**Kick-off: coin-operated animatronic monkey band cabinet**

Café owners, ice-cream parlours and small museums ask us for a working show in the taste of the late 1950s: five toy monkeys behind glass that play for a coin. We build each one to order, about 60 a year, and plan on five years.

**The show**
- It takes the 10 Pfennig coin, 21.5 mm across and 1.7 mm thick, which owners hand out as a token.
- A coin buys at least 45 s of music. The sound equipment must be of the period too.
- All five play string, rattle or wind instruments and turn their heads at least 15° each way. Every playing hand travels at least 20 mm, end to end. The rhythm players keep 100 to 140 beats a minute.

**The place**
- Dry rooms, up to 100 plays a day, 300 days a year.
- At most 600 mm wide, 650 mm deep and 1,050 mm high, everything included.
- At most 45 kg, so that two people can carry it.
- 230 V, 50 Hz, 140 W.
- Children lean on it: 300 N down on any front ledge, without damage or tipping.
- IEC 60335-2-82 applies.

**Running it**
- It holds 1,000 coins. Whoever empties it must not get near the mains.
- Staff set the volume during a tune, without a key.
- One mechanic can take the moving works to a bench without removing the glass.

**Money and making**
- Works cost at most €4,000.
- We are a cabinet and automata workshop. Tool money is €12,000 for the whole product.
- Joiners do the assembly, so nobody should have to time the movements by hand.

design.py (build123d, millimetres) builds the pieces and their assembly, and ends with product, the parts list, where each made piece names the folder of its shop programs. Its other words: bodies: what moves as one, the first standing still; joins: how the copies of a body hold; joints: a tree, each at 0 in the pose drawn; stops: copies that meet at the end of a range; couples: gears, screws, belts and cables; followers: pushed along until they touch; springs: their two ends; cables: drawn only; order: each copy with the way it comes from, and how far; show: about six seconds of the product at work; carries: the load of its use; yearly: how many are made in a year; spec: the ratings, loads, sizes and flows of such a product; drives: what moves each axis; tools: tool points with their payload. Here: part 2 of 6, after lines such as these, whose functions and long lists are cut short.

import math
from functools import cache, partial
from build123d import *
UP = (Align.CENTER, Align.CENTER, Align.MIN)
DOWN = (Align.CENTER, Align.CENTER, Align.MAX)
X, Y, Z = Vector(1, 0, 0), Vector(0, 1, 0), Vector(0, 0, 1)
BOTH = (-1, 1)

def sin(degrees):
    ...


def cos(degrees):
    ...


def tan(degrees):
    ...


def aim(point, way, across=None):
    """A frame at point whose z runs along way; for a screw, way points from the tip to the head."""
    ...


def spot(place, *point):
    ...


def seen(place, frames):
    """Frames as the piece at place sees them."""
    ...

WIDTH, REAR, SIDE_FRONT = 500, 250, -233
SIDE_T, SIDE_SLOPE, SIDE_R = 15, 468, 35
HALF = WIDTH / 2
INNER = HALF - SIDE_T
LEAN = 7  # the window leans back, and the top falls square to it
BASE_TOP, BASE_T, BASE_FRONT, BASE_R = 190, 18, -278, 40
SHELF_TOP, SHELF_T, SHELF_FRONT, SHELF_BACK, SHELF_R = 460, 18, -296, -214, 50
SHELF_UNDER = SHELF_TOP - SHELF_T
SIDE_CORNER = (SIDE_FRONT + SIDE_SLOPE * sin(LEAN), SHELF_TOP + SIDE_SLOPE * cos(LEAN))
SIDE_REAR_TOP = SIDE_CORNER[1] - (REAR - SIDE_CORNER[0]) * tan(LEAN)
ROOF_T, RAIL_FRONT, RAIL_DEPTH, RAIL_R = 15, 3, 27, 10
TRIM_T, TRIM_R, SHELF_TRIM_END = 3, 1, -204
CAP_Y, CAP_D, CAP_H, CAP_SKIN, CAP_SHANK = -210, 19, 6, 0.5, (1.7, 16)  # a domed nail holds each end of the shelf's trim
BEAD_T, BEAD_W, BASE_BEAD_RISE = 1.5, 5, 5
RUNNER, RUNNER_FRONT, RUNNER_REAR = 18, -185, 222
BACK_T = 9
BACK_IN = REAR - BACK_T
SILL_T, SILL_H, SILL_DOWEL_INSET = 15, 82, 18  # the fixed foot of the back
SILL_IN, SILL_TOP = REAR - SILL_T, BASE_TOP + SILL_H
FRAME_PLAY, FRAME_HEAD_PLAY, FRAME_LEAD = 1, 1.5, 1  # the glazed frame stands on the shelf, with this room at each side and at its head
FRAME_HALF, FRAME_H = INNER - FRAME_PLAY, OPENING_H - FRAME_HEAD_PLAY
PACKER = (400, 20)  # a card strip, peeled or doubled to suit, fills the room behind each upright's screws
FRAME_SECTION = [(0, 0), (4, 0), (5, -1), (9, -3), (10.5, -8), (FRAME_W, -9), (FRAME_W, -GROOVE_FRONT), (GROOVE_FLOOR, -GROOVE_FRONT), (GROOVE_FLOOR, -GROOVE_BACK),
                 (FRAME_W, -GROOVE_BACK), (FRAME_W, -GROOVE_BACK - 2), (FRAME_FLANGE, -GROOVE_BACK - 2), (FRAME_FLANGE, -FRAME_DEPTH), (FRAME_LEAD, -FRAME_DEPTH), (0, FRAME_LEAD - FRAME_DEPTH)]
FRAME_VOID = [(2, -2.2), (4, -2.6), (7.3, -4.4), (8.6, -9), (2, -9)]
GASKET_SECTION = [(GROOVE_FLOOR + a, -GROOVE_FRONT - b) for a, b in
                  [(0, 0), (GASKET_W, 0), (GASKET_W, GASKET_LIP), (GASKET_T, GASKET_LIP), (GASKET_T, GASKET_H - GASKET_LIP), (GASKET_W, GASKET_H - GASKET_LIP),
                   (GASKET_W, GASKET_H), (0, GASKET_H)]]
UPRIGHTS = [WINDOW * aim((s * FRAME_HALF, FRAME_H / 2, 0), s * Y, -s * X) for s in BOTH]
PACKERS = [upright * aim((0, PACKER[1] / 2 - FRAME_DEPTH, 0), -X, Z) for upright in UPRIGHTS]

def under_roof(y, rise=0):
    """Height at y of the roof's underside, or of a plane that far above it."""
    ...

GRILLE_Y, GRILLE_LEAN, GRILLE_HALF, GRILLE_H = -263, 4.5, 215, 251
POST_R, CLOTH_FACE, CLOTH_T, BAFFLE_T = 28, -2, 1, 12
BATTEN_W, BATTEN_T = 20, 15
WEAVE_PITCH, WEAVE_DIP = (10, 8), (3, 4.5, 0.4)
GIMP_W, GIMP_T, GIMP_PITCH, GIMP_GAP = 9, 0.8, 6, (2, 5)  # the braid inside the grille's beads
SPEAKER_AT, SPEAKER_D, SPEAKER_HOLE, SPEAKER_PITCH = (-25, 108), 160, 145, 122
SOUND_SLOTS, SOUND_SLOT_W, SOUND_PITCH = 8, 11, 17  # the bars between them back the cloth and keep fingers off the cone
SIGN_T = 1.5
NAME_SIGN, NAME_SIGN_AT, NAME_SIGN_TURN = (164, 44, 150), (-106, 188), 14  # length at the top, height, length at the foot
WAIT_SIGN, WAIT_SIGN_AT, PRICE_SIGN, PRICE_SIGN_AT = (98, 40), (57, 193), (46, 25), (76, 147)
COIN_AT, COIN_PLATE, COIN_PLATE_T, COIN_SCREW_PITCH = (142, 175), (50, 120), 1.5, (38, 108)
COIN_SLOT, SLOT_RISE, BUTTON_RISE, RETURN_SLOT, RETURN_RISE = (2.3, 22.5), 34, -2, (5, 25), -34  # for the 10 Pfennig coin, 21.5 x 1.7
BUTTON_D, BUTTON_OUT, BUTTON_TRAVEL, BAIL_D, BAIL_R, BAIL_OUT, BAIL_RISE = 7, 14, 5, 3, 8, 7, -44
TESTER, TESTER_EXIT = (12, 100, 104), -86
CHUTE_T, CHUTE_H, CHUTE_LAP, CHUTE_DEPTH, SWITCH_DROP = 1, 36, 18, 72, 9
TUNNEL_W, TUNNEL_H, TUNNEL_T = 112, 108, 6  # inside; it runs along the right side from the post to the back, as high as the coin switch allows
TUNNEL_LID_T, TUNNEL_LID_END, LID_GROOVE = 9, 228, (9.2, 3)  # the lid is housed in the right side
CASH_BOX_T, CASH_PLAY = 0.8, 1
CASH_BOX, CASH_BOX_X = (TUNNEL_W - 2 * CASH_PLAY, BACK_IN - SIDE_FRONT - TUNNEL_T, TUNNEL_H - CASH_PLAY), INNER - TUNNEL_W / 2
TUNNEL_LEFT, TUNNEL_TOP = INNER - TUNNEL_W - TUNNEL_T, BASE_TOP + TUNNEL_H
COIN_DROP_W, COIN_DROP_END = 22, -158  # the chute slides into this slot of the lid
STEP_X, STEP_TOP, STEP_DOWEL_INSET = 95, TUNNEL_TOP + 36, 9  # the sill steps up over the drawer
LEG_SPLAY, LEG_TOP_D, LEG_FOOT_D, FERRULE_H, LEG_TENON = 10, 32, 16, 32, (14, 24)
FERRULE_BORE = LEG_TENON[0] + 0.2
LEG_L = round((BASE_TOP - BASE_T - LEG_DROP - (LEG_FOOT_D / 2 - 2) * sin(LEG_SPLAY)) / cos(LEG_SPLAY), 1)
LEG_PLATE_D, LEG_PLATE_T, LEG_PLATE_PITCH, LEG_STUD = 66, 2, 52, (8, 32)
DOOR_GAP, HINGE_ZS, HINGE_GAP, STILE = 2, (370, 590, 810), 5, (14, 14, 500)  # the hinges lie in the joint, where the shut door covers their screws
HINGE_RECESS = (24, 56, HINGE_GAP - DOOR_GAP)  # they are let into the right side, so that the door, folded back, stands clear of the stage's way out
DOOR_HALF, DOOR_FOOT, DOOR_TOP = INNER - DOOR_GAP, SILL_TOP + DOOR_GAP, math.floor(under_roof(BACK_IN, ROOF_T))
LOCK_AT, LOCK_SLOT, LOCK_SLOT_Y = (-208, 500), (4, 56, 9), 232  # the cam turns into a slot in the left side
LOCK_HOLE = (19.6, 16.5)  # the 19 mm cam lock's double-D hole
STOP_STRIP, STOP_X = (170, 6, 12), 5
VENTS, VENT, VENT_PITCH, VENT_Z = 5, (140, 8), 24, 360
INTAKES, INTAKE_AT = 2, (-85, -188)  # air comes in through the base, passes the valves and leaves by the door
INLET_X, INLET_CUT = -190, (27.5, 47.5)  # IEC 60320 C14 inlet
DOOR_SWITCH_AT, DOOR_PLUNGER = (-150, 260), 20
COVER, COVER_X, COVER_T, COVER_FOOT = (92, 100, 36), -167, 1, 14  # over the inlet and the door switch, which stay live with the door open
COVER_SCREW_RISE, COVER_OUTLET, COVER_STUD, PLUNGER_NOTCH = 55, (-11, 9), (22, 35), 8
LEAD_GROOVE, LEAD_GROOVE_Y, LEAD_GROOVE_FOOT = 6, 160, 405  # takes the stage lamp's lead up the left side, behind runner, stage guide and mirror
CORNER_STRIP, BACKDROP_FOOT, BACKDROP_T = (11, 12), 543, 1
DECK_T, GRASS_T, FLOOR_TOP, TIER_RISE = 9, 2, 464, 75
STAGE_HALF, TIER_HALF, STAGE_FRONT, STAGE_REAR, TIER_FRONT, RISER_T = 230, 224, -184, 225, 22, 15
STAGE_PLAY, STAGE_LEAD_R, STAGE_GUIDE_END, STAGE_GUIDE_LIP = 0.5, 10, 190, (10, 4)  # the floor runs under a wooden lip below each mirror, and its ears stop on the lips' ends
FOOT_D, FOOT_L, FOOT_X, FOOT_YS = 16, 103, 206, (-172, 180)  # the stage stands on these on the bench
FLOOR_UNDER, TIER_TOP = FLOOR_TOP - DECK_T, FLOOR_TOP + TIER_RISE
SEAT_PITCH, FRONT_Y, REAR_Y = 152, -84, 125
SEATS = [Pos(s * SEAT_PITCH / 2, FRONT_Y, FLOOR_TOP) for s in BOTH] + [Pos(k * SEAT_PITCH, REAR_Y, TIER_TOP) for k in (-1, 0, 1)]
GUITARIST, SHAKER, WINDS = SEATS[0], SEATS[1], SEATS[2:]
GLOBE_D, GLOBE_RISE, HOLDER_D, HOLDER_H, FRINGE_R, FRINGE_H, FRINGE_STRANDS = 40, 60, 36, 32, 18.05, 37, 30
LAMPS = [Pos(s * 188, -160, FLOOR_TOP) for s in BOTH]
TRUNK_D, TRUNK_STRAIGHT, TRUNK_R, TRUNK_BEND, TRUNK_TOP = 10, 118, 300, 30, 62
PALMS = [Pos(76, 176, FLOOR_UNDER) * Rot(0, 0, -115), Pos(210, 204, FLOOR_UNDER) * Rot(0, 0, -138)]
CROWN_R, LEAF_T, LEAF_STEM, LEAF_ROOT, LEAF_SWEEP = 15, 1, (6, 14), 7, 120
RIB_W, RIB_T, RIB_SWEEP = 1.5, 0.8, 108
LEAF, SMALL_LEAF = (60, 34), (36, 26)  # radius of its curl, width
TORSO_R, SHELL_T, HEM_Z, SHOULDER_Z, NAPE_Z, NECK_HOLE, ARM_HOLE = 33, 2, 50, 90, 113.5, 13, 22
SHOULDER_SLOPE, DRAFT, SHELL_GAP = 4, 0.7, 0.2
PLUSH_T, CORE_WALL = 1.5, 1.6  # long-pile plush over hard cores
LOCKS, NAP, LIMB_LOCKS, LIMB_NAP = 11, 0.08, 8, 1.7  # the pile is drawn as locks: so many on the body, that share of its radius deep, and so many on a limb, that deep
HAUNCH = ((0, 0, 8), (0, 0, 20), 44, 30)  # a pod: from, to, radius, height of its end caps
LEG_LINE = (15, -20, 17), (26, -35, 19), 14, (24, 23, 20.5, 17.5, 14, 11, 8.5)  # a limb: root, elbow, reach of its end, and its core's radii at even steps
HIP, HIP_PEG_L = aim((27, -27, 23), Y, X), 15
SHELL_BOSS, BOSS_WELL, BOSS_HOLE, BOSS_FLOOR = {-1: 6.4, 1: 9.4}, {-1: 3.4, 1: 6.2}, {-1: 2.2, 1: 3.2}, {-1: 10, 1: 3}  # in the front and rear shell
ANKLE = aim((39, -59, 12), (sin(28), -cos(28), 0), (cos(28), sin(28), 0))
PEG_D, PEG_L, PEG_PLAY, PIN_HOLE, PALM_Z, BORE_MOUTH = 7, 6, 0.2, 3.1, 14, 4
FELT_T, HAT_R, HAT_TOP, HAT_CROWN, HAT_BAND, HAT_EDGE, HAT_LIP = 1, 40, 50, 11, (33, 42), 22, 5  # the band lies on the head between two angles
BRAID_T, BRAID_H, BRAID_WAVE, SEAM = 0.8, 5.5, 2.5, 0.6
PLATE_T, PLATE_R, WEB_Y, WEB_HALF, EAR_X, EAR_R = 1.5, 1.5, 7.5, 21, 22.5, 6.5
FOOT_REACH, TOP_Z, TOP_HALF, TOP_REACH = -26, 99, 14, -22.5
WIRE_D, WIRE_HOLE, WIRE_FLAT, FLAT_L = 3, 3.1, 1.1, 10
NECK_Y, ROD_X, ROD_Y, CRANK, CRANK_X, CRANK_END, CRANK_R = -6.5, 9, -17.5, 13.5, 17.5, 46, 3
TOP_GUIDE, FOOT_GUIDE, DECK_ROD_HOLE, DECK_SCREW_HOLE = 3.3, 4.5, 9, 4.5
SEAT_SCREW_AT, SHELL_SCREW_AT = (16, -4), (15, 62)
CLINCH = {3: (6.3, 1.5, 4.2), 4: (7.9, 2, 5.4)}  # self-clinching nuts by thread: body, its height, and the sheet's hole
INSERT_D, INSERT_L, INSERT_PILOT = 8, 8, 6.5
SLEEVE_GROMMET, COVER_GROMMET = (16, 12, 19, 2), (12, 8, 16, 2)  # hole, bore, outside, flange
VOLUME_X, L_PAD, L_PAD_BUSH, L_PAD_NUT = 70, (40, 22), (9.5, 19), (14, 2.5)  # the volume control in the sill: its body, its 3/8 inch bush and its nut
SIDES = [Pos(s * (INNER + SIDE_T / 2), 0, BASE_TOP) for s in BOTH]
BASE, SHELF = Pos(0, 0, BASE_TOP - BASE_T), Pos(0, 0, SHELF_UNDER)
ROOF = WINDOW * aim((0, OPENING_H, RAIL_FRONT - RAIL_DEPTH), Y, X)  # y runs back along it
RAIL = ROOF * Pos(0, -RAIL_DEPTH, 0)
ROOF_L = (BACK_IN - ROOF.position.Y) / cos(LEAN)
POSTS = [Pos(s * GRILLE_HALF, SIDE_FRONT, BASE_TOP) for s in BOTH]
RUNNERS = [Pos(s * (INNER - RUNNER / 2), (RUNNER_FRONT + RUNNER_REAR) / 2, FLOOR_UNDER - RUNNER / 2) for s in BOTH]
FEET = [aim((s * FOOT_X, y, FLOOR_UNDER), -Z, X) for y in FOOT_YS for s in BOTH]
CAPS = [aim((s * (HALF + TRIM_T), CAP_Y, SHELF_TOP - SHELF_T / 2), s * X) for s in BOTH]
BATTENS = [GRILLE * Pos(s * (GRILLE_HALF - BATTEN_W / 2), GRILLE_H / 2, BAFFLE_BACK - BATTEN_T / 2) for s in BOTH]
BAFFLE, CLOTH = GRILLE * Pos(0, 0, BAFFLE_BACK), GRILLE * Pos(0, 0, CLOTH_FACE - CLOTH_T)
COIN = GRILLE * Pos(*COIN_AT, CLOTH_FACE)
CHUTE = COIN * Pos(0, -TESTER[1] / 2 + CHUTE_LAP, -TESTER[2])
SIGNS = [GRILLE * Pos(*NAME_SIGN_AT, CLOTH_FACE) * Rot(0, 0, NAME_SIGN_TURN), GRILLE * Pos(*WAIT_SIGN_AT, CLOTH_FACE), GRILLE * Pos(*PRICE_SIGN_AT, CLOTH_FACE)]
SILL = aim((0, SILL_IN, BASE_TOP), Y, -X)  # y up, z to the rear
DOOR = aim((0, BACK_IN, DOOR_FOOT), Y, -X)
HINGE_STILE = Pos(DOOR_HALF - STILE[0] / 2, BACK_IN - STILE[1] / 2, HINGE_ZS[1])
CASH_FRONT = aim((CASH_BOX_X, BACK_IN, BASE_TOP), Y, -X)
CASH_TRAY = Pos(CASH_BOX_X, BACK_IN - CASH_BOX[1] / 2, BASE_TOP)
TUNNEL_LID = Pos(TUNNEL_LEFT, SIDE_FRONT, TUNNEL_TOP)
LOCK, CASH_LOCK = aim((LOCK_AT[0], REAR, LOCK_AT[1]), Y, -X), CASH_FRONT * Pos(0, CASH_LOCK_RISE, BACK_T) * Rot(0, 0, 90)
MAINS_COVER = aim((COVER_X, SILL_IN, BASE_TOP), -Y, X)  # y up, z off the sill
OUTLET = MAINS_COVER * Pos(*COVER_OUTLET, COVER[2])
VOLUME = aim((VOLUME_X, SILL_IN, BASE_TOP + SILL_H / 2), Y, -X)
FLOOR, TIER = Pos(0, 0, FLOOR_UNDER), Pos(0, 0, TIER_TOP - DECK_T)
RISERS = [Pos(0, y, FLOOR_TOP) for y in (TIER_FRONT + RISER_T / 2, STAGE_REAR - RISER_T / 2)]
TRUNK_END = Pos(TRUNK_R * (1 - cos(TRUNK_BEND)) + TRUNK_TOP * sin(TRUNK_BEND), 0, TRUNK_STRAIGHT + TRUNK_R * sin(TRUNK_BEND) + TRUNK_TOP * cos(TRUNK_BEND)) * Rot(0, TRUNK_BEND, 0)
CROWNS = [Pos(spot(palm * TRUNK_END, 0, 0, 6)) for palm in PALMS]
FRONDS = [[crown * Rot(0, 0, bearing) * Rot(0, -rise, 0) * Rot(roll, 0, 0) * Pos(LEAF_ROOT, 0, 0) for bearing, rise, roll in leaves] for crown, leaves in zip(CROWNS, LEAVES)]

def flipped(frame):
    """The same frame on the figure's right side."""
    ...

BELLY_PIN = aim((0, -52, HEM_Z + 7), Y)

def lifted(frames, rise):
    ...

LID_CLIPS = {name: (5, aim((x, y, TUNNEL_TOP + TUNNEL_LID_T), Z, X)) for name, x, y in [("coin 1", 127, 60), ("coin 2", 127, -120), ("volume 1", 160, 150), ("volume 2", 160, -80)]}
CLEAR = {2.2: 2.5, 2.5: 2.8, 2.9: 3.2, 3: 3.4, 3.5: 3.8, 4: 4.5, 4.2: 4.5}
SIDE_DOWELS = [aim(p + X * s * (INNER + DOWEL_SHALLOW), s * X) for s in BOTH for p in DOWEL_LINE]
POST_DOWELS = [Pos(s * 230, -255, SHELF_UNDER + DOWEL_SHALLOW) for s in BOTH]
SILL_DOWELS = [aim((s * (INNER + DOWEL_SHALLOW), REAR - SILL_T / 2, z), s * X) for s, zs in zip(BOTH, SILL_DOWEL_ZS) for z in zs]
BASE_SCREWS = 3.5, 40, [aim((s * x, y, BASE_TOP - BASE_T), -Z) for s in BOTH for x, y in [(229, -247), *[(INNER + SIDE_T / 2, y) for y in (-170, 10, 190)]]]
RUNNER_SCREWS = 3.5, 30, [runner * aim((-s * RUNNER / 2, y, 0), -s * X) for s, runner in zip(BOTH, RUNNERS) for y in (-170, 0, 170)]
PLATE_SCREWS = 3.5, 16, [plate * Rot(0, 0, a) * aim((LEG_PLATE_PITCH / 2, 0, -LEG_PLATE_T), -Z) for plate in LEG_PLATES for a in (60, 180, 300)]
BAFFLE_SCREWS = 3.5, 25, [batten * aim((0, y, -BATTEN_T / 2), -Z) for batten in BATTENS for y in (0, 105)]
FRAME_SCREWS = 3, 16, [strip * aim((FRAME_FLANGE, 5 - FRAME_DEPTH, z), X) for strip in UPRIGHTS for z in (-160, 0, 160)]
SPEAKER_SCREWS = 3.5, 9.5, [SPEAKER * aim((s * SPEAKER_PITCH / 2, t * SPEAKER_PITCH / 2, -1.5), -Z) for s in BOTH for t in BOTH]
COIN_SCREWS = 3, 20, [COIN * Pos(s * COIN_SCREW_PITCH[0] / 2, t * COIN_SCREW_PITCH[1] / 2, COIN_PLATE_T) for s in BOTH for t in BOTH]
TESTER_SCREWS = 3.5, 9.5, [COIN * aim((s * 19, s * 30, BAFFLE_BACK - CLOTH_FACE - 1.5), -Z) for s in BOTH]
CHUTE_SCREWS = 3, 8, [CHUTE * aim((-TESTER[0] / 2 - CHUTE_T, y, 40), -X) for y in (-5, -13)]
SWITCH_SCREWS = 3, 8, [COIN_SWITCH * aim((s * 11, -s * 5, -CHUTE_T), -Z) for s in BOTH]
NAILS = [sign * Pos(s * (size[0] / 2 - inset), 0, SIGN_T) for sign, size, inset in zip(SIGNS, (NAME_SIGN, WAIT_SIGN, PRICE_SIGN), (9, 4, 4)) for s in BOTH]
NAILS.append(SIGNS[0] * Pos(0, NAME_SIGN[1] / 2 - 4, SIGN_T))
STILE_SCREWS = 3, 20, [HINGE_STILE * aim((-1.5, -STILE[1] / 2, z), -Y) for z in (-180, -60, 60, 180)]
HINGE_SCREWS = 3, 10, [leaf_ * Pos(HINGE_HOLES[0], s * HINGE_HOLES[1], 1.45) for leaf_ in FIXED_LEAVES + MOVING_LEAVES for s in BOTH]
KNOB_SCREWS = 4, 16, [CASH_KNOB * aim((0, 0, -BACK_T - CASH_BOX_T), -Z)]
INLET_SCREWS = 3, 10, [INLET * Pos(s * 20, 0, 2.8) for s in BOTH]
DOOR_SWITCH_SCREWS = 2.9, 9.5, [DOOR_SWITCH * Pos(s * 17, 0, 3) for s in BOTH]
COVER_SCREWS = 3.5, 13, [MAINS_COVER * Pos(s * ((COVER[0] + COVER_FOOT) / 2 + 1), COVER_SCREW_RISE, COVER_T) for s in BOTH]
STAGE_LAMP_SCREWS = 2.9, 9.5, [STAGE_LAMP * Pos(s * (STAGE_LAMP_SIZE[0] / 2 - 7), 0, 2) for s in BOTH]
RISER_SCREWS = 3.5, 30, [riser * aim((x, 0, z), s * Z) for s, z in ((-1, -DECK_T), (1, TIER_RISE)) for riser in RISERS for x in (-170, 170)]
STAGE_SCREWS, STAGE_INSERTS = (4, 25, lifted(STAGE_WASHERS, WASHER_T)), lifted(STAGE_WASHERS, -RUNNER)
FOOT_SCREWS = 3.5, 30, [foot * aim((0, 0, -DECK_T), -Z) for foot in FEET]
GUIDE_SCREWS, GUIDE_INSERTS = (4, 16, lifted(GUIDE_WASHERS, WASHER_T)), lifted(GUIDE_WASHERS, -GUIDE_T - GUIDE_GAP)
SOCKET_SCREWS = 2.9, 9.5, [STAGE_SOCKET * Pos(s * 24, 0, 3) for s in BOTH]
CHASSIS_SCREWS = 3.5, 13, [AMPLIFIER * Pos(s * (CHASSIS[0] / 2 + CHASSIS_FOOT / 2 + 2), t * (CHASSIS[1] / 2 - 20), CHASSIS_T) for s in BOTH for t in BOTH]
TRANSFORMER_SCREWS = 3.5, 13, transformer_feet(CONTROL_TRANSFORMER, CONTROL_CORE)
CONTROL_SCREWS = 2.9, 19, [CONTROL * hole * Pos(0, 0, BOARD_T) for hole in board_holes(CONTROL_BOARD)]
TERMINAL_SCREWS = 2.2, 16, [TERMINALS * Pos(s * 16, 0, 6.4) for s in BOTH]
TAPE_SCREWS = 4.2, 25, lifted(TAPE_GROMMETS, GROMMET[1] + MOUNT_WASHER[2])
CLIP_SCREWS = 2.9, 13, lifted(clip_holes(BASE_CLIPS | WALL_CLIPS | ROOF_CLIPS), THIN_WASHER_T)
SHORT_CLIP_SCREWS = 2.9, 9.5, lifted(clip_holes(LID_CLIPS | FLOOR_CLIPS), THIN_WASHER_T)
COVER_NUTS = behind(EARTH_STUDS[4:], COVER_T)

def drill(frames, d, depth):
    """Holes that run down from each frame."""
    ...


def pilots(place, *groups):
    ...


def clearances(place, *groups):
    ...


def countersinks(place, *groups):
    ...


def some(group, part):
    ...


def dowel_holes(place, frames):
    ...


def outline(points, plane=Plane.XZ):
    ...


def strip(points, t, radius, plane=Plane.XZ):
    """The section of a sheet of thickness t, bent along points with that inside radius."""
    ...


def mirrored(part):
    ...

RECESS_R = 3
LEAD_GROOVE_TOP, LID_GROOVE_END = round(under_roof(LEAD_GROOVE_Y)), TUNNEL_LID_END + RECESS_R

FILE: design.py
def side_panel(s):
    place = SIDES[s > 0]
    with BuildPart() as side:
        with BuildSketch(Plane.YZ) as shape:
            with BuildLine():
                Polyline(*[(y, z - BASE_TOP) for y, z in [(SIDE_FRONT, BASE_TOP), (REAR, BASE_TOP), (REAR, SIDE_REAR_TOP), SIDE_CORNER, (SIDE_FRONT, SHELF_TOP)]], close=True)
            make_face()
            fillet(shape.vertices().sort_by(Axis.Y)[-1], SIDE_R)
        extrude(amount=SIDE_T / 2, both=True)
        dowel_holes(place, SIDE_DOWELS + SILL_DOWELS)
        pilots(place, BASE_SCREWS, RUNNER_SCREWS, FRAME_SCREWS, CLIP_SCREWS, some(HINGE_SCREWS, slice(6)))
        inside = Plane.YZ.offset(-s * SIDE_T / 2).shift_origin((-s * SIDE_T / 2, 0, -BASE_TOP))
        if s < 0:
            with BuildSketch(inside):
                with Locations((LOCK_SLOT_Y, LOCK_AT[1])):
                    SlotOverall(LOCK_SLOT[1], LOCK_SLOT[0], rotation=90)
            extrude(amount=-LOCK_SLOT[2], mode=Mode.SUBTRACT)
            with BuildSketch(inside):
                with Locations((LEAD_GROOVE_Y, (LEAD_GROOVE_FOOT + LEAD_GROOVE_TOP) / 2)):
                    SlotCenterToCenter(LEAD_GROOVE_TOP - LEAD_GROOVE_FOOT, LEAD_GROOVE, rotation=90)
            extrude(amount=-LEAD_GROOVE, mode=Mode.SUBTRACT)
        else:
            with BuildSketch(inside):
                with Locations(*[(REAR, z) for z in HINGE_ZS]):
                    RectangleRounded(2 * HINGE_RECESS[0], HINGE_RECESS[1], RECESS_R)
            extrude(amount=HINGE_RECESS[2], mode=Mode.SUBTRACT)
            with BuildSketch(inside):
                with Locations((LID_GROOVE_END, TUNNEL_TOP)):
                    RectangleRounded(REAR - SIDE_FRONT, LID_GROOVE[0], RECESS_R, align=(Align.MAX, Align.MIN))
            extrude(amount=LID_GROOVE[1], mode=Mode.SUBTRACT)
    return side.part


def make_left_side():
    return side_panel(-1)


def make_right_side():
    return side_panel(1)


def make_base():
    with BuildPart() as base:
        with BuildSketch() as shape:
            with Locations((0, BASE_FRONT)):
                Rectangle(WIDTH, REAR - BASE_FRONT, align=(Align.CENTER, Align.MIN))
            fillet(shape.vertices().group_by(Axis.Y)[0], BASE_R)
            with Locations(INTAKE_AT), GridLocations(1, VENT_PITCH, 1, INTAKES):
                SlotOverall(*VENT, mode=Mode.SUBTRACT)
        extrude(amount=BASE_T)
        countersinks(BASE, BASE_SCREWS)
        pilots(BASE, PLATE_SCREWS, CHASSIS_SCREWS, TRANSFORMER_SCREWS, CONTROL_SCREWS, TERMINAL_SCREWS, TAPE_SCREWS, CLIP_SCREWS)
    return base.part


def make_shelf():
    with BuildPart() as shelf:
        with BuildSketch() as shape:
            with Locations((0, SHELF_FRONT)):
                Rectangle(WIDTH, SIDE_FRONT - SHELF_FRONT, align=(Align.CENTER, Align.MIN))
                Rectangle(2 * INNER, SHELF_BACK - SHELF_FRONT, align=(Align.CENTER, Align.MIN))
            fillet(shape.vertices().group_by(Axis.Y)[0], SHELF_R)
            with Locations(*[(s * (INNER + 2), SIDE_FRONT + 2) for s in BOTH]):
                Circle(3.2, mode=Mode.SUBTRACT)  # relief for the side's square edge
        extrude(amount=SHELF_T)
        dowel_holes(SHELF, SIDE_DOWELS + POST_DOWELS)
    return shelf.part


def make_roof():
    with BuildPart() as roof:
        extrude(outline([(0, 0), (ROOF_L, 0), (ROOF_L - ROOF_T * tan(LEAN), ROOF_T), (0, ROOF_T)], Plane.YZ), amount=INNER, both=True)
        dowel_holes(ROOF, SIDE_DOWELS[:2] + SIDE_DOWELS[4:6])
        pilots(ROOF, STAGE_LAMP_SCREWS, CLIP_SCREWS)
    return roof.part


def make_top_rail():
    with BuildPart() as rail:
        Box(2 * INNER, RAIL_DEPTH, ROOF_T, align=(Align.CENTER, Align.MIN, Align.MIN))
        fillet(rail.edges().filter_by(Axis.X).group_by(Axis.Z)[-1].sort_by(Axis.Y)[0], RAIL_R)
        dowel_holes(RAIL, SIDE_DOWELS[2::4])
    return rail.part


POST_H, POST_FOOT = SHELF_UNDER - BASE_TOP, SIDE_FRONT - GRILLE_Y


@cache
def make_right_post():
    with BuildPart() as post:
        with BuildSketch(Plane(origin=(0, -POST_FOOT, 0), x_dir=X, z_dir=(0, -sin(GRILLE_LEAN), cos(GRILLE_LEAN)))) as section:
            Rectangle(HALF - GRILLE_HALF, 2 * POST_FOOT, align=(Align.MIN, Align.MIN))
            fillet(section.vertices().group_by(Axis.Y)[0].sort_by(Axis.X)[-1], POST_R)
        extrude(amount=POST_H + 10, both=True)
        Box(HALF, HALF, POST_H, align=(Align.MIN, Align.MAX, Align.MIN), mode=Mode.INTERSECT)
        dowel_holes(POSTS[1], POST_DOWELS)
        pilots(POSTS[1], BASE_SCREWS)
    return post.part


def make_left_post():
    return mirrored(make_right_post())


def runner(s):
    with BuildPart() as bar:
        Box(RUNNER, RUNNER_REAR - RUNNER_FRONT, RUNNER)
        countersinks(RUNNERS[s > 0], RUNNER_SCREWS)
        clearances(RUNNERS[s > 0], STAGE_SCREWS)
    return bar.part


def make_left_runner():
    return runner(-1)


def make_right_runner():
    return runner(1)


def stage_guide_section():
    (wide, thick), wall, high = STAGE_GUIDE_LIP, INNER - STAGE_HALF - STAGE_PLAY, DECK_T + STAGE_PLAY
    return [(0, 0), (0, high + thick), (-wide, high + thick), (-wide, high), (-wall, high), (-wall, 0)]


def make_stage_guide():
    with BuildPart() as guide:
        extrude(outline(stage_guide_section()), amount=(STAGE_GUIDE_END - RUNNER_FRONT) / 2, both=True)
    return guide.part


def make_baffle_batten():
    with BuildPart() as batten:
        Box(BATTEN_W, GRILLE_H - 6, BATTEN_T)
        countersinks(BATTENS[0], BAFFLE_SCREWS)
    return batten.part


def side_edge(out):
    """The line of a side's front and top edge, moved out by that much: its corners and its radius."""
    up, back = Vector(sin(LEAN), cos(LEAN)), Vector(cos(LEAN), -sin(LEAN))
    start = Vector(SIDE_FRONT, SHELF_TOP - BASE_TOP) + up * 0.1 - back * out
    corner = start + up * (SIDE_SLOPE - 0.1 + out)
    return [start, corner, corner + back * ((REAR - SIDE_CORNER[0]) / cos(LEAN) + out - 0.6)], SIDE_R + out


def rim(front, end, radius, out):
    """The line round a board's front, moved out by that much."""
    x, y = HALF + out, front - out
    return [Vector(-x, end), Vector(-x, y), Vector(x, y), Vector(x, end)], radius + out


EDGINGS = {  # line, then thickness, width and edge radius
    "side trim": (side_edge(TRIM_T / 2), (TRIM_T, SIDE_T, TRIM_R)),
    "side bead": (side_edge(TRIM_T + BEAD_T / 2), (BEAD_T, BEAD_W, 0.5)),
    "shelf trim": (rim(SHELF_FRONT, SHELF_TRIM_END, SHELF_R, TRIM_T / 2), (TRIM_T, SHELF_T, TRIM_R)),
    "shelf bead": (rim(SHELF_FRONT, CAP_Y - CAP_D / 2 - 0.5, SHELF_R, TRIM_T + BEAD_T / 2), (BEAD_T, BEAD_W, 0.5)),
    "base trim": (rim(BASE_FRONT, REAR, BASE_R, TRIM_T / 2), (TRIM_T, BASE_T, TRIM_R)),
    "base bead": (rim(BASE_FRONT, REAR, BASE_R, TRIM_T + BEAD_T / 2), (BEAD_T, BEAD_W, 0.5)),
}


def edging(kind):
    (points, radius), section = EDGINGS[kind]
    with BuildPart() as trim:
        with BuildLine() as path:
            FilletPolyline(*points, radius=radius)
        run = points[1] - points[0]
        with BuildSketch(Plane(origin=points[0], z_dir=run, x_dir=Z.cross(run))):
            RectangleRounded(*section)
        sweep(path=path.line)
    return trim.part


def make_side_trim():
    return edging("side trim")


def make_side_bead():
    return edging("side bead")


def make_shelf_trim():
    with BuildPart() as trim:
        add(edging("shelf trim"))
        drill(seen(SHELF * Pos(0, 0, SHELF_T / 2), CAPS), 2, TRIM_T)
    return trim.part


def make_shelf_bead():
    return edging("shelf bead")


def make_base_trim():
    return edging("base trim")


def make_base_bead():
    return edging("base bead")


def leg_radius(drop):
    return (LEG_TOP_D + (LEG_FOOT_D - LEG_TOP_D) * drop / LEG_L) / 2


def make_leg():
    shoulder, (tenon_d, tenon_l) = LEG_L - FERRULE_H, LEG_TENON
    with BuildPart() as leg:
        revolve(outline([(0, 0), (leg_radius(0), 0), (leg_radius(shoulder), -shoulder), (tenon_d / 2, -shoulder), (tenon_d / 2, 1 - shoulder - tenon_l),
                         (tenon_d / 2 - 1, -shoulder - tenon_l), (0, -shoulder - tenon_l)]), Axis.Z)
        drill([Pos()], 6, LEG_STUD[1] + 2)  # pilot for the M8 stud
    return leg.part


def make_ferrule():
    with BuildPart() as ferrule:
        Cone(LEG_FOOT_D / 2, leg_radius(LEG_L - FERRULE_H), FERRULE_H, align=UP)
        chamfer(ferrule.edges().sort_by(Axis.Z)[0], 2)
        drill([Pos(0, 0, FERRULE_H)], FERRULE_BORE, LEG_TENON[1] + 1)
    return ferrule.part


def mitred(section, length, void=None):
    with BuildPart() as bar:
        extrude(outline(section, Plane.XY), amount=length / 2, both=True)
        if void:
            extrude(outline(void, Plane.XY), amount=length / 2, both=True, mode=Mode.SUBTRACT)
        for s in BOTH:
            split(bisect_by=Plane(origin=(0, 0, s * length / 2), z_dir=(-1, 0, -s)))
    return bar.part


def make_window_upright():
    with BuildPart() as upright:
        add(mitred(FRAME_SECTION, FRAME_H, FRAME_VOID))
        countersinks(UPRIGHTS[0], some(FRAME_SCREWS, slice(3)))
    return upright.part


def make_window_cross_strip():
    return mitred(FRAME_SECTION, 2 * FRAME_HALF, FRAME_VOID)


def make_upright_gasket():
    return mitred(GASKET_SECTION, FRAME_H)


def make_cross_gasket():
    return mitred(GASKET_SECTION, 2 * FRAME_HALF)


def make_window_packer():
    with BuildPart() as packer:
        Box(*PACKER, FRAME_PLAY, align=UP)
        clearances(PACKERS[0], some(FRAME_SCREWS, slice(3)))
    return packer.part


def make_baffle():
    with BuildPart() as baffle:
        with BuildSketch():
            Rectangle(2 * GRILLE_HALF - 1, GRILLE_H - 1, align=(Align.CENTER, Align.MIN))
            for k in range(SOUND_SLOTS):  # they end on the speaker's circle
                x = (k - (SOUND_SLOTS - 1) / 2) * SOUND_PITCH
                with Locations((SPEAKER_AT[0] + x, SPEAKER_AT[1])):
                    SlotCenterToCenter(round(math.sqrt((SPEAKER_HOLE - SOUND_SLOT_W)**2 - 4 * x**2)), SOUND_SLOT_W, rotation=90, mode=Mode.SUBTRACT)
            with Locations(COIN_AT):
                RectangleRounded(TESTER[0] + 10, TESTER[1] + 4, 4, mode=Mode.SUBTRACT)
        extrude(amount=BAFFLE_T)
        pilots(BAFFLE, BAFFLE_SCREWS, SPEAKER_SCREWS, TESTER_SCREWS)
        clearances(BAFFLE, COIN_SCREWS)
    return baffle.part


def weave():
    """Rows of dips, each shifted half a pitch; the coin plate presses those behind it flat."""
    across, up = WEAVE_PITCH
    count = int((2 * GRILLE_HALF - 16) / across)
    rows = [[((k - count / 2 + 0.25 + row % 2 / 2) * across, (row + 1.2) * up) for k in range(count)] for row in range(int(GRILLE_H / up) - 1)]
    return [[(x, y) for x, y in row if abs(x - COIN_AT[0]) > COIN_PLATE[0] / 2 - 1 or abs(y - COIN_AT[1]) > COIN_PLATE[1] / 2] for row in rows]


def cloth_blank():
    with BuildSketch() as blank:
        Rectangle(2 * GRILLE_HALF - 1, GRILLE_H - 1, align=(Align.CENTER, Align.MIN))
        with Locations(COIN_AT):
            RectangleRounded(TESTER[0] + 10, TESTER[1] + 4, 4, mode=Mode.SUBTRACT)
        with Locations(*[(p.position.X, p.position.Y) for p in seen(CLOTH, COIN_SCREWS[2])]):
            Circle(CLEAR[3] / 2, mode=Mode.SUBTRACT)
    return blank.face()


def make_grille_cloth():
    """Speaker cloth off the roll, glued on the baffle and trimmed to it with a knife; beads and braid cover its edges."""
    blank, dip = cloth_blank(), Face(Wire.make_rect(*WEAVE_DIP[:2]))
    with BuildPart() as cloth:
        extrude(blank, amount=CLOTH_T, dir=Z)
        extrude([Pos(x, y, CLOTH_T - WEAVE_DIP[2]) * dip for row in weave() for x, y in row], amount=CLOTH_T, dir=Z, clean=False, mode=Mode.SUBTRACT)
    return cloth.part


GRILLE_BEAD_LS = (GRILLE_H - 1, 2 * GRILLE_HALF - 1 - 2 * BEAD_W)


def flat_bar(w, h, length):
    with BuildPart() as bar:
        Box(w, h, length)
    return bar.part


def make_upright_bead():
    return flat_bar(BEAD_W, BEAD_T, GRILLE_BEAD_LS[0])


def make_cross_bead():
    return flat_bar(BEAD_W, BEAD_T, GRILLE_BEAD_LS[1])


GIMP_LS = (GRILLE_BEAD_LS[0] - 2 * BEAD_W, GRILLE_BEAD_LS[1] - 2 * GIMP_W)


def gimp_loops(length):
    return int(length / GIMP_PITCH) - 1


def gimp(length):
    with BuildPart() as trim:
        with BuildSketch():
            Rectangle(length, GIMP_W)
            with GridLocations(GIMP_PITCH, 1, gimp_loops(length), 1):
                Rectangle(*GIMP_GAP, mode=Mode.SUBTRACT)
        extrude(amount=GIMP_T)
    return trim.part


def make_upright_gimp():
    return gimp(GIMP_LS[0])


def make_cross_gimp():
    return gimp(GIMP_LS[1])


def make_name_sign():
    top, height, foot = NAME_SIGN
    with BuildPart() as sign:
        with BuildSketch() as shape:
            Polygon((-foot / 2, -height / 2), (foot / 2, -height / 2), (top / 2, height / 2), (-top / 2, height / 2), align=None)
            fillet(shape.vertices(), 12)
        extrude(amount=SIGN_T)
        drill(seen(SIGNS[0], NAILS[:2] + NAILS[-1:]), 1.5, SIGN_T)
    return sign.part


def notice(size, k):
    with BuildPart() as sign:
        with BuildSketch():
            RectangleRounded(*size, 4)
        extrude(amount=SIGN_T)
        drill(seen(SIGNS[k], NAILS[2 * k:2 * k + 2]), 1.5, SIGN_T)
    return sign.part


def make_wait_sign():
    return notice(WAIT_SIGN, 1)


def make_price_sign():
    return notice(PRICE_SIGN, 2)


def make_coin_plate():
    with BuildPart() as plate:
        with BuildSketch():
            RectangleRounded(*COIN_PLATE, 2)
            with Locations((0, SLOT_RISE)):
                Rectangle(*COIN_SLOT, mode=Mode.SUBTRACT)
            with Locations((0, BUTTON_RISE)):
                Circle(BUTTON_D / 2 + 0.25, mode=Mode.SUBTRACT)
            with Locations((0, RETURN_RISE)):
                SlotOverall(RETURN_SLOT[1], RETURN_SLOT[0], rotation=90, mode=Mode.SUBTRACT)
            with Locations(*[(s * BAIL_R, BAIL_RISE) for s in BOTH]):
                Circle(BAIL_D / 2 + 0.05, mode=Mode.SUBTRACT)
        extrude(amount=COIN_PLATE_T)
        clearances(COIN, COIN_SCREWS)
    return plate.part


def make_coin_bail():
    """Catches a returned coin."""
    with BuildPart() as bail:
        with BuildLine(Plane.XZ) as path:
            Line((-BAIL_R, 0), (-BAIL_R, BAIL_OUT))
            ThreePointArc((-BAIL_R, BAIL_OUT), (0, BAIL_OUT + BAIL_R), (BAIL_R, BAIL_OUT))
            Line((BAIL_R, BAIL_OUT), (BAIL_R, 0))
        with BuildSketch(Plane.XY.shift_origin((-BAIL_R, 0, 0))):
            Circle(BAIL_D / 2)
        sweep(path=path.line)
    return bail.part


def make_coin_chute():
    """A channel under the tester's exit."""
    x = (TESTER[0] + CHUTE_T) / 2
    with BuildPart() as chute:
        extrude(strip([(-x, CHUTE_DEPTH), (-x, -1 - CHUTE_T / 2), (x, -1 - CHUTE_T / 2), (x, 30)], CHUTE_T, 1), amount=CHUTE_H, dir=-Y)
        clearances(CHUTE, CHUTE_SCREWS, SWITCH_SCREWS)
    return chute.part


def lock_hole(frame, depth):
    with BuildSketch(Plane(frame)) as hole:
        Circle(LOCK_HOLE[0] / 2)
        Rectangle(LOCK_HOLE[0], LOCK_HOLE[1], mode=Mode.INTERSECT)
    extrude(hole.sketch, amount=-depth, mode=Mode.SUBTRACT)


def make_cash_box():
    """A deep tray that is drawn straight out through the back."""
    (w, d, h), t, corner_gap = CASH_BOX, CASH_BOX_T, 0.3
    with BuildPart() as box:
        for plane, span, length in ((Plane.XZ, w, d), (Plane.YZ, d, w)):
            x = (span - t) / 2
            extrude(strip([(-x, h), (-x, t / 2), (x, t / 2), (x, h)], t, t, plane), amount=length / 2 - 2 * t - 0.5, both=True)
            with BuildSketch(plane) as walls:  # above the bends they reach into the corners, so that no coin slips out
                with Locations((-x, 3 * t), (x, 3 * t)):
                    Rectangle(t, h - 3 * t, align=(Align.CENTER, Align.MIN))
            extrude(walls.sketch, amount=length / 2 - t - corner_gap, both=True)
        lock_hole(*seen(CASH_TRAY, [CASH_LOCK]), 2 * BACK_T)
        clearances(CASH_TRAY, KNOB_SCREWS)
    return box.part


def make_box_front():
    with BuildPart() as front:
        with BuildSketch():
            RectangleRounded(CASH_BOX[0], CASH_BOX[2], 3, align=(Align.CENTER, Align.MIN))
        extrude(amount=BACK_T)
        lock_hole(*seen(CASH_FRONT, [CASH_LOCK]), BACK_T)
        clearances(CASH_FRONT, KNOB_SCREWS)
    return front.part


def make_box_guide():
    """With stop, lid and the right side, it walls the drawer off from the works."""
    return flat_bar(TUNNEL_T, TUNNEL_H, SILL_IN - SIDE_FRONT)


def make_box_stop():
    return flat_bar(TUNNEL_T, TUNNEL_H, TUNNEL_W)

def make_box_lid():
    with BuildPart() as lid:
        with BuildSketch():
            Rectangle(TUNNEL_T + TUNNEL_W + LID_GROOVE[1] - 0.5, TUNNEL_LID_END - SIDE_FRONT, align=(Align.MIN, Align.MIN))
            with Locations((COIN_AT[0] - TUNNEL_LEFT, 0)):
                RectangleRounded(COIN_DROP_W, 2 * (COIN_DROP_END - SIDE_FRONT), 5, mode=Mode.SUBTRACT)
        extrude(amount=TUNNEL_LID_T)
        pilots(TUNNEL_LID, some(SHORT_CLIP_SCREWS, slice(len(LID_CLIPS))))
    return lid.part


def make_back_panel():
    """The sill under the door, dowelled between the sides; it carries the inlet, the door switch and the volume control."""
    with BuildPart() as back:
        with BuildSketch() as shape:
            Rectangle(2 * INNER, SILL_H, align=(Align.CENTER, Align.MIN))
            with Locations((-INNER, 0)):
                Rectangle(INNER - STEP_X, STEP_TOP - BASE_TOP, align=(Align.MIN, Align.MIN))
            fillet(shape.vertices().filter_by_position(Axis.X, -STEP_X - 1, 1 - STEP_X), 3)
            with Locations((-INNER, 0)):
                RectangleRounded(2 * TUNNEL_W, 2 * TUNNEL_H, 2, mode=Mode.SUBTRACT)
            with Locations((-INLET_X, SILL_H / 2)):
                RectangleRounded(*INLET_CUT, 2, mode=Mode.SUBTRACT)
        extrude(amount=SILL_T)
        dowel_holes(SILL, SILL_DOWELS)
        drill(seen(SILL, lifted([VOLUME], SILL_T)), L_PAD_BUSH[0] + 0.5, SILL_T)
        pilots(SILL, INLET_SCREWS, DOOR_SWITCH_SCREWS, COVER_SCREWS)
    return back.part


def make_mains_cover():
    """An earthed hood that stands on the base and is screwed to the sill."""
    (w, h, d), t, relief = COVER, COVER_T, 0.5
    x, front, top = (w - t) / 2, d - t / 2, h - t / 2
    with BuildPart() as cover:
        extrude(strip([(-w / 2 - COVER_FOOT, t / 2), (-x, t / 2), (-x, front), (x, front), (x, t / 2), (w / 2 + COVER_FOOT, t / 2)], t, t), amount=h - 2 * t - relief, dir=Y)
        with Locations((0, SILL_H, 0)):
            Box(2 * w, h, 2 * t + relief, align=(Align.CENTER, Align.MIN, Align.MIN), mode=Mode.SUBTRACT)  # the feet end with the sill
        extrude(strip([(SILL_H, front), (top, front), (top, -t / 2), (SILL_H + relief, -t / 2)], t, t, Plane.YZ), amount=w / 2 - 2 * t - relief, both=True)
        with Locations((0, top, (d - t) / 2)):
            Box(w, t, d - 5 * t)  # between its bends the top reaches over the sides
        with BuildSketch():
            with Locations((DOOR_SWITCH_AT[0] - COVER_X, SILL_H)):
                SlotCenterToCenter(2 * (DOOR_SWITCH_AT[1] + DOOR_PLUNGER - SILL_TOP), PLUNGER_NOTCH, rotation=90)
        extrude(amount=-t, mode=Mode.SUBTRACT)
        drill(seen(MAINS_COVER, [OUTLET]), COVER_GROMMET[0], t)
        drill(seen(MAINS_COVER, COVER_NUTS), CLINCH[3][2], t)
        clearances(MAINS_COVER, COVER_SCREWS)
    return cover.part


def make_door():
    """The whole back above the sill, so that lamps, glass and works are reached with the key alone."""
    with BuildPart() as door:
        with BuildSketch():
            Rectangle(2 * DOOR_HALF, DOOR_TOP - DOOR_FOOT, align=(Align.CENTER, Align.MIN))
            with Locations((-INNER, 0)):
                RectangleRounded(2 * (INNER - STEP_X + DOOR_GAP), 2 * (STEP_TOP - SILL_TOP), 5, mode=Mode.SUBTRACT)  # over the sill's step
            with Locations((0, VENT_Z - DOOR_FOOT)), GridLocations(1, VENT_PITCH, 1, VENTS):
                SlotOverall(*VENT, mode=Mode.SUBTRACT)
        extrude(amount=BACK_T)
        lock_hole(*seen(DOOR, [LOCK]), BACK_T)
        pilots(DOOR, STILE_SCREWS)
    return door.part


def make_hinge_stile():
    """Takes the hinges' screws, and frames the backdrop on the right."""
    with BuildPart() as stile:
        Box(*STILE)
        countersinks(HINGE_STILE, STILE_SCREWS)
        pilots(HINGE_STILE, some(HINGE_SCREWS, slice(6, 12)))
    return stile.part


def make_door_stop():
    return flat_bar(*STOP_STRIP)


BACKDROP_HALF, BACKDROP_H = DOOR_HALF - STILE[0] - 0.5, round(under_roof(BACK_IN) - 3 - BACKDROP_FOOT)
CORNER_STRIP_H = BACKDROP_H - 15


def make_backdrop():
    return flat_bar(2 * BACKDROP_HALF, BACKDROP_H, BACKDROP_T)


def make_corner_strip():
    return flat_bar(*CORNER_STRIP, CORNER_STRIP_H)


# ================================================================ stage
def figure_holes(place, seats):
    """Rods and screws of the figures that sit on this deck."""
    for seat in seats:
        drill(seen(place, [seat * Pos(x, y, 0) for x, y in ((0, NECK_Y), (-ROD_X, ROD_Y), (ROD_X, ROD_Y))]), DECK_ROD_HOLE, DECK_T)
        drill(seen(place, [seat * Pos(s * SEAT_SCREW_AT[0], SEAT_SCREW_AT[1], 0) for s in BOTH]), DECK_SCREW_HOLE, DECK_T)  # wide, so that the rods place the figure


def make_stage_floor():
    ear = INNER - STAGE_PLAY
    with BuildPart() as floor:
        with BuildSketch() as shape:
            with Locations((0, STAGE_FRONT)):
                Rectangle(2 * STAGE_HALF, STAGE_REAR - STAGE_FRONT, align=(Align.CENTER, Align.MIN))
            fillet(shape.vertices().group_by(Axis.Y)[0], STAGE_LEAD_R)
            with Locations((0, STAGE_GUIDE_END)):
                Rectangle(2 * ear, STAGE_REAR - STAGE_GUIDE_END, align=(Align.CENTER, Align.MIN))
            with Locations(*[(s * STAGE_HALF, STAGE_GUIDE_END - 3.2) for s in BOTH]):
                Circle(3.2, mode=Mode.SUBTRACT)  # relief for the guide's square end
            with Locations((0, REAR_Y - 10)):
                RectangleRounded(2 * SEAT_PITCH + 56, 44, 10, mode=Mode.SUBTRACT)  # the rear rods come down here
        extrude(amount=DECK_T)
        figure_holes(FLOOR, SEATS[:2])
        drill(seen(FLOOR, LAMPS), 10.5, DECK_T)
        drill(seen(FLOOR, [palm * Pos(0, 0, DECK_T) for palm in PALMS]), TRUNK_D + 0.1, DECK_T)
        countersinks(FLOOR, some(RISER_SCREWS, slice(4)), FOOT_SCREWS)
        drill(seen(FLOOR, GUIDE_INSERTS + STAGE_INSERTS), INSERT_PILOT, DECK_T)
        pilots(FLOOR, SOCKET_SCREWS, SHORT_CLIP_SCREWS)
    return floor.part


def make_stage_foot():
    with BuildPart() as foot:
        Cylinder(FOOT_D / 2, FOOT_L, align=UP)
        pilots(FEET[0], some(FOOT_SCREWS, slice(1)))
    return foot.part


def make_tier_deck():
    with BuildPart() as tier:
        with Locations((0, TIER_FRONT, 0)):
            Box(2 * TIER_HALF, STAGE_REAR - TIER_FRONT, DECK_T, align=(Align.CENTER, Align.MIN, Align.MIN))
        figure_holes(TIER, WINDS)
        drill(seen(TIER, [palm * Pos(0, 0, TIER_TOP - FLOOR_UNDER) for palm in PALMS]), TRUNK_D + 0.1, DECK_T)
        countersinks(TIER, some(RISER_SCREWS, slice(4, 8)))
    return tier.part


def make_riser():
    with BuildPart() as riser:
        Box(2 * TIER_HALF, RISER_T, TIER_RISE - DECK_T, align=UP)
        pilots(RISERS[0], RISER_SCREWS)
    return riser.part


def grass(front, rear, seats, stems, d):
    with BuildPart() as mat:
        with BuildSketch():
            with Locations((0, front)):
                Rectangle(2 * TIER_HALF, rear - front, align=(Align.CENTER, Align.MIN))
            with Locations(*[(seat.position.X, seat.position.Y + (FOOT_REACH + WEB_Y + PLATE_T) / 2) for seat in seats]):
                RectangleRounded(2 * WEB_HALF + 3, WEB_Y + PLATE_T - FOOT_REACH + 3, 2, mode=Mode.SUBTRACT)
            with Locations(*[(stem.position.X, stem.position.Y) for stem in stems]):
                Circle(d / 2, mode=Mode.SUBTRACT)
        extrude(amount=GRASS_T)
    return mat.part


def make_floor_grass():
    return grass(STAGE_FRONT, TIER_FRONT, SEATS[:2], LAMPS, HOLDER_D + 0.5)


def make_tier_grass():
    return grass(TIER_FRONT, STAGE_REAR, WINDS, PALMS, TRUNK_D + 1)


def make_riser_grass():
    with BuildPart() as mat:
        Box(2 * TIER_HALF, TIER_RISE, GRASS_T, align=(Align.CENTER, Align.MIN, Align.MIN))
    return mat.part


def band(radius, t, height):
    """A strip rolled into a ring, with its seam at -y."""
    with BuildPart() as ring:
        Cylinder(radius + t, height, align=UP, rotation=(0, 0, -90))
        Cylinder(radius, height, align=UP, rotation=(0, 0, -90), mode=Mode.SUBTRACT)
        Box(SEAM, 2 * radius, height, align=(Align.CENTER, Align.MAX, Align.MIN), mode=Mode.SUBTRACT)
    return ring.part


def make_lamp_fringe():
    with BuildPart() as fringe:
        add(band(FRINGE_R, FELT_T, FRINGE_H))
        with Locations(*[Rot(0, 0, 360 * k / FRINGE_STRANDS) * Pos(0, -FRINGE_R, 0) for k in range(1, FRINGE_STRANDS)]):
            Box(1, 6, FRINGE_H - 9, align=UP, mode=Mode.SUBTRACT)
    return fringe.part


def make_palm_trunk():
    with BuildPart() as trunk:
        with BuildLine(Plane.XZ) as path:
            Line((0, 0), (0, TRUNK_STRAIGHT))
            JernArc((0, TRUNK_STRAIGHT), (0, 1), TRUNK_R, -TRUNK_BEND)
            Line((TRUNK_R * (1 - cos(TRUNK_BEND)), TRUNK_STRAIGHT + TRUNK_R * sin(TRUNK_BEND)), (TRUNK_END.position.X, TRUNK_END.position.Z))
        with BuildSketch():
            Circle(TRUNK_D / 2)
        sweep(path=path.line)
    return trunk.part


def crown(k):
    with BuildPart() as ball:
        Sphere(CROWN_R)
        drill(seen(CROWNS[k], [PALMS[k] * TRUNK_END]), TRUNK_D + 0.2, CROWN_R)
        with Locations(*seen(CROWNS[k], FRONDS[k])):
            Box(CROWN_R, LEAF_STEM[0] + 0.3, LEAF_T + 0.2, align=(Align.MIN, Align.CENTER, Align.CENTER), mode=Mode.SUBTRACT)
    return ball.part


def make_palm_crown():
    return crown(0)


def make_small_palm_crown():
    return crown(1)


def leaf(radius, width):
    """A stiffened cloth leaf, curled on a hot form."""
    stem_w, stem_l = LEAF_STEM
    centre = Pos(stem_l, 0, -radius)
    with BuildPart() as blade:
        for share, half in ((0, stem_w / 2), (0.12, 0.26 * width), (0.3, 0.45 * width), (0.5, 0.5 * width), (0.7, 0.42 * width), (0.88, 0.24 * width), (1, 1)):
            turn = share * LEAF_SWEEP
            with BuildSketch(Plane(centre * Rot(0, turn, 0) * aim((0, 0, radius), X, Y))):
                Rectangle(2 * half, 8 * LEAF_T)
        loft()
        with BuildSketch(Plane.XZ):
            with Locations((stem_l, -radius)):
                Circle(radius + LEAF_T / 2)
                Circle(radius - LEAF_T / 2, mode=Mode.SUBTRACT)
        extrude(amount=width, both=True, mode=Mode.INTERSECT)
        Box(stem_l, stem_w, LEAF_T, align=(Align.MIN, Align.CENTER, Align.CENTER))
    return blade.part


def make_palm_leaf():
    return leaf(*LEAF)


def make_small_palm_leaf():
    return leaf(*SMALL_LEAF)


def rib_radius(curl):
    return curl + (LEAF_T + RIB_T) / 2


def rib(curl):
    """The flat wire that is glued along a leaf's middle."""
    r = rib_radius(curl)
    with BuildPart() as wire_:
        with BuildSketch(Plane.YZ.offset(LEAF_STEM[1])):
            with Locations((0, r - curl)):
                Rectangle(RIB_W, RIB_T)
        revolve(axis=Axis((LEAF_STEM[1], 0, -curl), Y), revolution_arc=RIB_SWEEP)
    return wire_.part


def make_leaf_rib():
    return rib(LEAF[0])


def make_small_leaf_rib():
    return rib(SMALL_LEAF[0])


# ================================================================ figures
def locks(frame, radius, depth, count, row, fade=0):
    """A section round frame's z, ridged by locks that twist from row to row; with fade they run out toward a mould's parting."""
    turns = [180 * (k + 0.45 * row) / count for k in range(2 * count)]
    radii = [radius + depth * abs(sin(a)) ** fade * (-1) ** k * (0.8 + 0.3 * sin(97 * k + 130 * row)) for k, a in enumerate(turns)]
    points = [spot(frame, r * cos(a), r * sin(a), 0) for r, a in zip(radii, turns)]
    return Wire([Edge.make_spline([*points, points[0]], tangents=2 * [(points[1] - points[-1]) / 2], scale=False, parameters=list(range(2 * count + 1)))])


CAP_ROWS = (12, 32, 55, 80)


def pod(start, end, radius, cap, grow=0, fade=0):
    """A shaggy lump from start to end with round ends, grown by that much."""
    radius, cap, length = radius + 1.1 * grow, cap + 1.1 * grow, (Vector(end) - Vector(start)).length
    frame = aim(start, Vector(end) - Vector(start))
    rows = [(-cap * cos(a), sin(a)) for a in CAP_ROWS] + [(length / 2, 1)] * (length > 10) + [(length + cap * cos(a), sin(a)) for a in CAP_ROWS[::-1]]
    return Solid.make_loft([locks(frame * Pos(0, 0, z), radius * fill, NAP * radius * fill**3, LOCKS, row, fade) for row, (z, fill) in enumerate(rows)])


def limb(line, end, grow=0, nap=LIMB_NAP):
    """A shaggy limb, grown by that much, that curves from its round root to the frame end and runs on past it."""
    root, elbow, reach, radii = line
    spine = Edge.make_bezier(root, elbow, spot(end, 0, 0, -reach), end.position)
    frames, across = [], X
    for k in range(len(radii)):
        point, along = spine @ (k / (len(radii) - 1)), spine % (k / (len(radii) - 1))
        across = (across - along * across.dot(along)).normalized()
        frames.append(aim(point, along, across))
    rows = [(frames[0] * Pos(0, 0, -(radii[0] + grow) * cos(a)), (radii[0] + grow) * sin(a), sin(a)) for a in CAP_ROWS[:3]]
    rows += [(frame, r + 1.06 * grow, r / radii[0]) for frame, r in zip([*frames, frames[-1] * Pos(0, 0, 10)], [*radii, radii[-1]])]
    return Solid.make_loft([locks(frame, r, nap * fill**2, LIMB_LOCKS, row / 3) for row, (frame, r, fill) in enumerate(rows)])


def plush(core, low, high):
    """The plush on core(0) between two corners."""
    with BuildPart() as cover:
        add(core(PLUSH_T))
        with Locations(low):
            Box(*(Vector(high) - Vector(low)), align=Align.MIN, mode=Mode.INTERSECT)
        add(core(0), mode=Mode.SUBTRACT)
    return cover.part


def capsule(start, end, radius):
    length = (Vector(end) - Vector(start)).length
    with BuildPart() as rod:
        with BuildSketch(Plane.XZ):
            with Locations((0, length / 2)):
                SlotCenterToCenter(length, 2 * radius, rotation=90)
            split(bisect_by=Plane.YZ)
        revolve(axis=Axis.Z)
    return aim(start, Vector(end) - Vector(start)) * rod.part


def hollow(line, end):
    """The room in a limb's core, which narrows to the socket at its end."""
    with BuildPart() as room:
        add(limb(line, end, -CORE_WALL - 0.8 * LIMB_NAP, 0))
        with Locations(end * Pos(0, 0, -PEG_L - 1)):
            Cylinder(2 * PEG_D, 25, align=UP, mode=Mode.SUBTRACT)
    return room.part


def ellipsoid(centre, half_axes):
    a, b, c = half_axes
    stretch = Matrix([[a, 0, 0, centre[0]], [0, b, 0, centre[1]], [0, 0, c, centre[2]], [0, 0, 0, 1]])
    return (Rot(90, 0, 0) * Rot(0, 0, -90) * Solid.make_sphere(1)).rotate(Axis.X, 25).transform_geometry(stretch)


def cuff(frame):
    """Ends a limb at frame, with a socket for the hand's or foot's peg."""
    with Locations(frame):
        Cylinder(1.5 * PEG_D, 15, align=UP, mode=Mode.SUBTRACT)
    drill([frame], PEG_D + PEG_PLAY, PEG_L + 2)


def flat_section():
    with BuildSketch() as section:
        Circle(WIRE_HOLE / 2)
        with Locations((0, WIRE_FLAT + 0.05)):
            Rectangle(WIRE_D + 1, 1, align=(Align.CENTER, Align.MIN), mode=Mode.SUBTRACT)
    return section.sketch


def flat_bore(frame, depth):
    """A bore down from frame, drilled and broached through into the hollow, for a wire that goes in by depth; its flat faces +y, and its shoulder stops on the step."""
    with Locations(frame):
        CounterSinkHole(WIRE_HOLE / 2, BORE_MOUTH / 2, depth - FLAT_L, 90)
    extrude(frame * flat_section(), amount=-depth - 2, mode=Mode.SUBTRACT)


def shoulders(grow, foot):
    """Chest and shoulders from the height foot, grown by that much."""
    r, top = TORSO_R + grow, NAPE_Z + grow
    with BuildSketch(Plane.XZ) as shape:
        Polygon((0, foot), (r, foot), (r, top - r * tan(SHOULDER_SLOPE)), (0, top), align=None)
        fillet(shape.vertices().group_by(Axis.X)[-1].sort_by(Axis.Y)[-1], 12 + grow)
    return shape.sketch


@cache
def trunk(grow):
    """Haunches and chest as one lump, grown by that much."""
    with BuildPart() as body:
        add(pod(*HAUNCH, grow, fade=2))
        revolve(shoulders(grow, 20), Axis.Z)
    return body.part


def shell_outside(s):
    """The lump of the front (-1) or rear (1) shell."""
    with BuildPart() as half:
        add(trunk(0))
        split(bisect_by=Plane(aim((0, s * SHELL_GAP / 2, 0), s * Y)))
        split(bisect_by=Plane(Pos(0, 0, GRASS_T) * Rot(s * DRAFT, 0, 0)))
    return half.part


def shell_room(s):
    """The hollow of a shell with its openings, which all lie open to the parting."""
    with BuildPart() as room:
        add(trunk(-SHELL_T))
        with Locations(aim((0, 0, SHOULDER_Z), X)):
            Cylinder(ARM_HOLE / 2, 2 * TORSO_R + 10)
        if s < 0:
            with BuildSketch(Plane.XY.offset(NAPE_Z - 5)):
                with Locations((0, NECK_Y)):
                    Circle(NECK_HOLE / 2)
                    Trapezoid(NECK_HOLE + 1, 10, 87, rotation=180, align=(Align.CENTER, Align.MAX))
            extrude(amount=10)
    return room.part


def tapered(frame, d, length):
    """A boss or a mould's pin down from frame, which widens by the draft."""
    return frame * Solid.make_cone(d / 2 + length * tan(DRAFT), d / 2, length).moved(Pos(0, 0, -length))


def shell_bosses(s):
    """Two screw bosses that clamp the body plate's web; in front, two sockets for the legs' pegs."""
    with BuildPart() as bosses:
        add([tapered(frame, SHELL_BOSS[s], TORSO_R + WEB_Y) for frame in boss_faces(s)])
        if s < 0:
            add([tapered(hip, PEG_D + 3.2, 15) for hip in (HIP, flipped(HIP))])
        add(trunk(-SHELL_T / 2), mode=Mode.INTERSECT)
    return bosses.part


def boss_faces(s):
    return [aim((side * SHELL_SCREW_AT[0], WEB_Y + PLATE_T * (s > 0), SHELL_SCREW_AT[1]), -s * Y) for side in BOTH]


def shell_wells(s):
    """What is cored out from the outside; the vest hides the wells in the bosses."""
    wells = [tapered(frame * Pos(0, 0, -BOSS_FLOOR[s]), BOSS_WELL[s], TORSO_R) for frame in boss_faces(s)]
    wells += [tapered(frame, BOSS_HOLE[s], BOSS_FLOOR[s] + 1) for frame in boss_faces(s)]
    if s < 0:
        wells += [tapered(hip, PEG_D + 0.1, 18) for hip in (HIP, flipped(HIP))]
        wells.append(BELLY_PIN * Pos(0, 0, 10) * Solid.make_cylinder(PIN_HOLE / 2, 14))  # takes the guitar's stay
    return wells


def shell(s):
    with BuildPart() as half:
        add(shell_outside(s))
        add(shell_room(s), mode=Mode.SUBTRACT)
        add(shell_bosses(s))
        add(shell_wells(s), mode=Mode.SUBTRACT)
    return half.part


def make_chest_shell():
    return shell(-1)


def make_back_shell():
    return shell(1)


def shank(s):
    """The hollow core of a leg on side s; it lies on the haunch, and its peg is glued into the socket there."""
    with BuildPart() as room:
        add(hollow(LEG_LINE, ANKLE))
        drill([HIP], PEG_D + 3, 3 * HIP_PEG_L)  # leaves the peg's post standing
        split(bisect_by=Plane.XY.offset(GRASS_T + CORE_WALL))
    with BuildPart() as leg:
        add(limb(LEG_LINE, ANKLE))
        add(room.part, mode=Mode.SUBTRACT)
        cuff(ANKLE)
        if s < 0:
            mirror(about=Plane.YZ, mode=Mode.REPLACE)
        add(trunk(0.3), mode=Mode.SUBTRACT)
        with Locations(HIP if s > 0 else flipped(HIP)):
            Cylinder(PEG_D / 2, HIP_PEG_L, align=DOWN)
        split(bisect_by=Plane.XY.offset(GRASS_T))
    return leg.part


def make_left_shank():
    return shank(1)


def make_right_shank():
    return shank(-1)


def lap(grow):
    """Haunches and legs as one lump, grown by that much."""
    with BuildPart() as body:
        add(limb(LEG_LINE, ANKLE, grow))
        mirror(about=Plane.YZ)
        add(trunk(grow))
    return body.part


def make_lap_plush():
    return plush(lap, (-100, ANKLE.position.Y + 2, GRASS_T), (100, 100, HEM_Z))
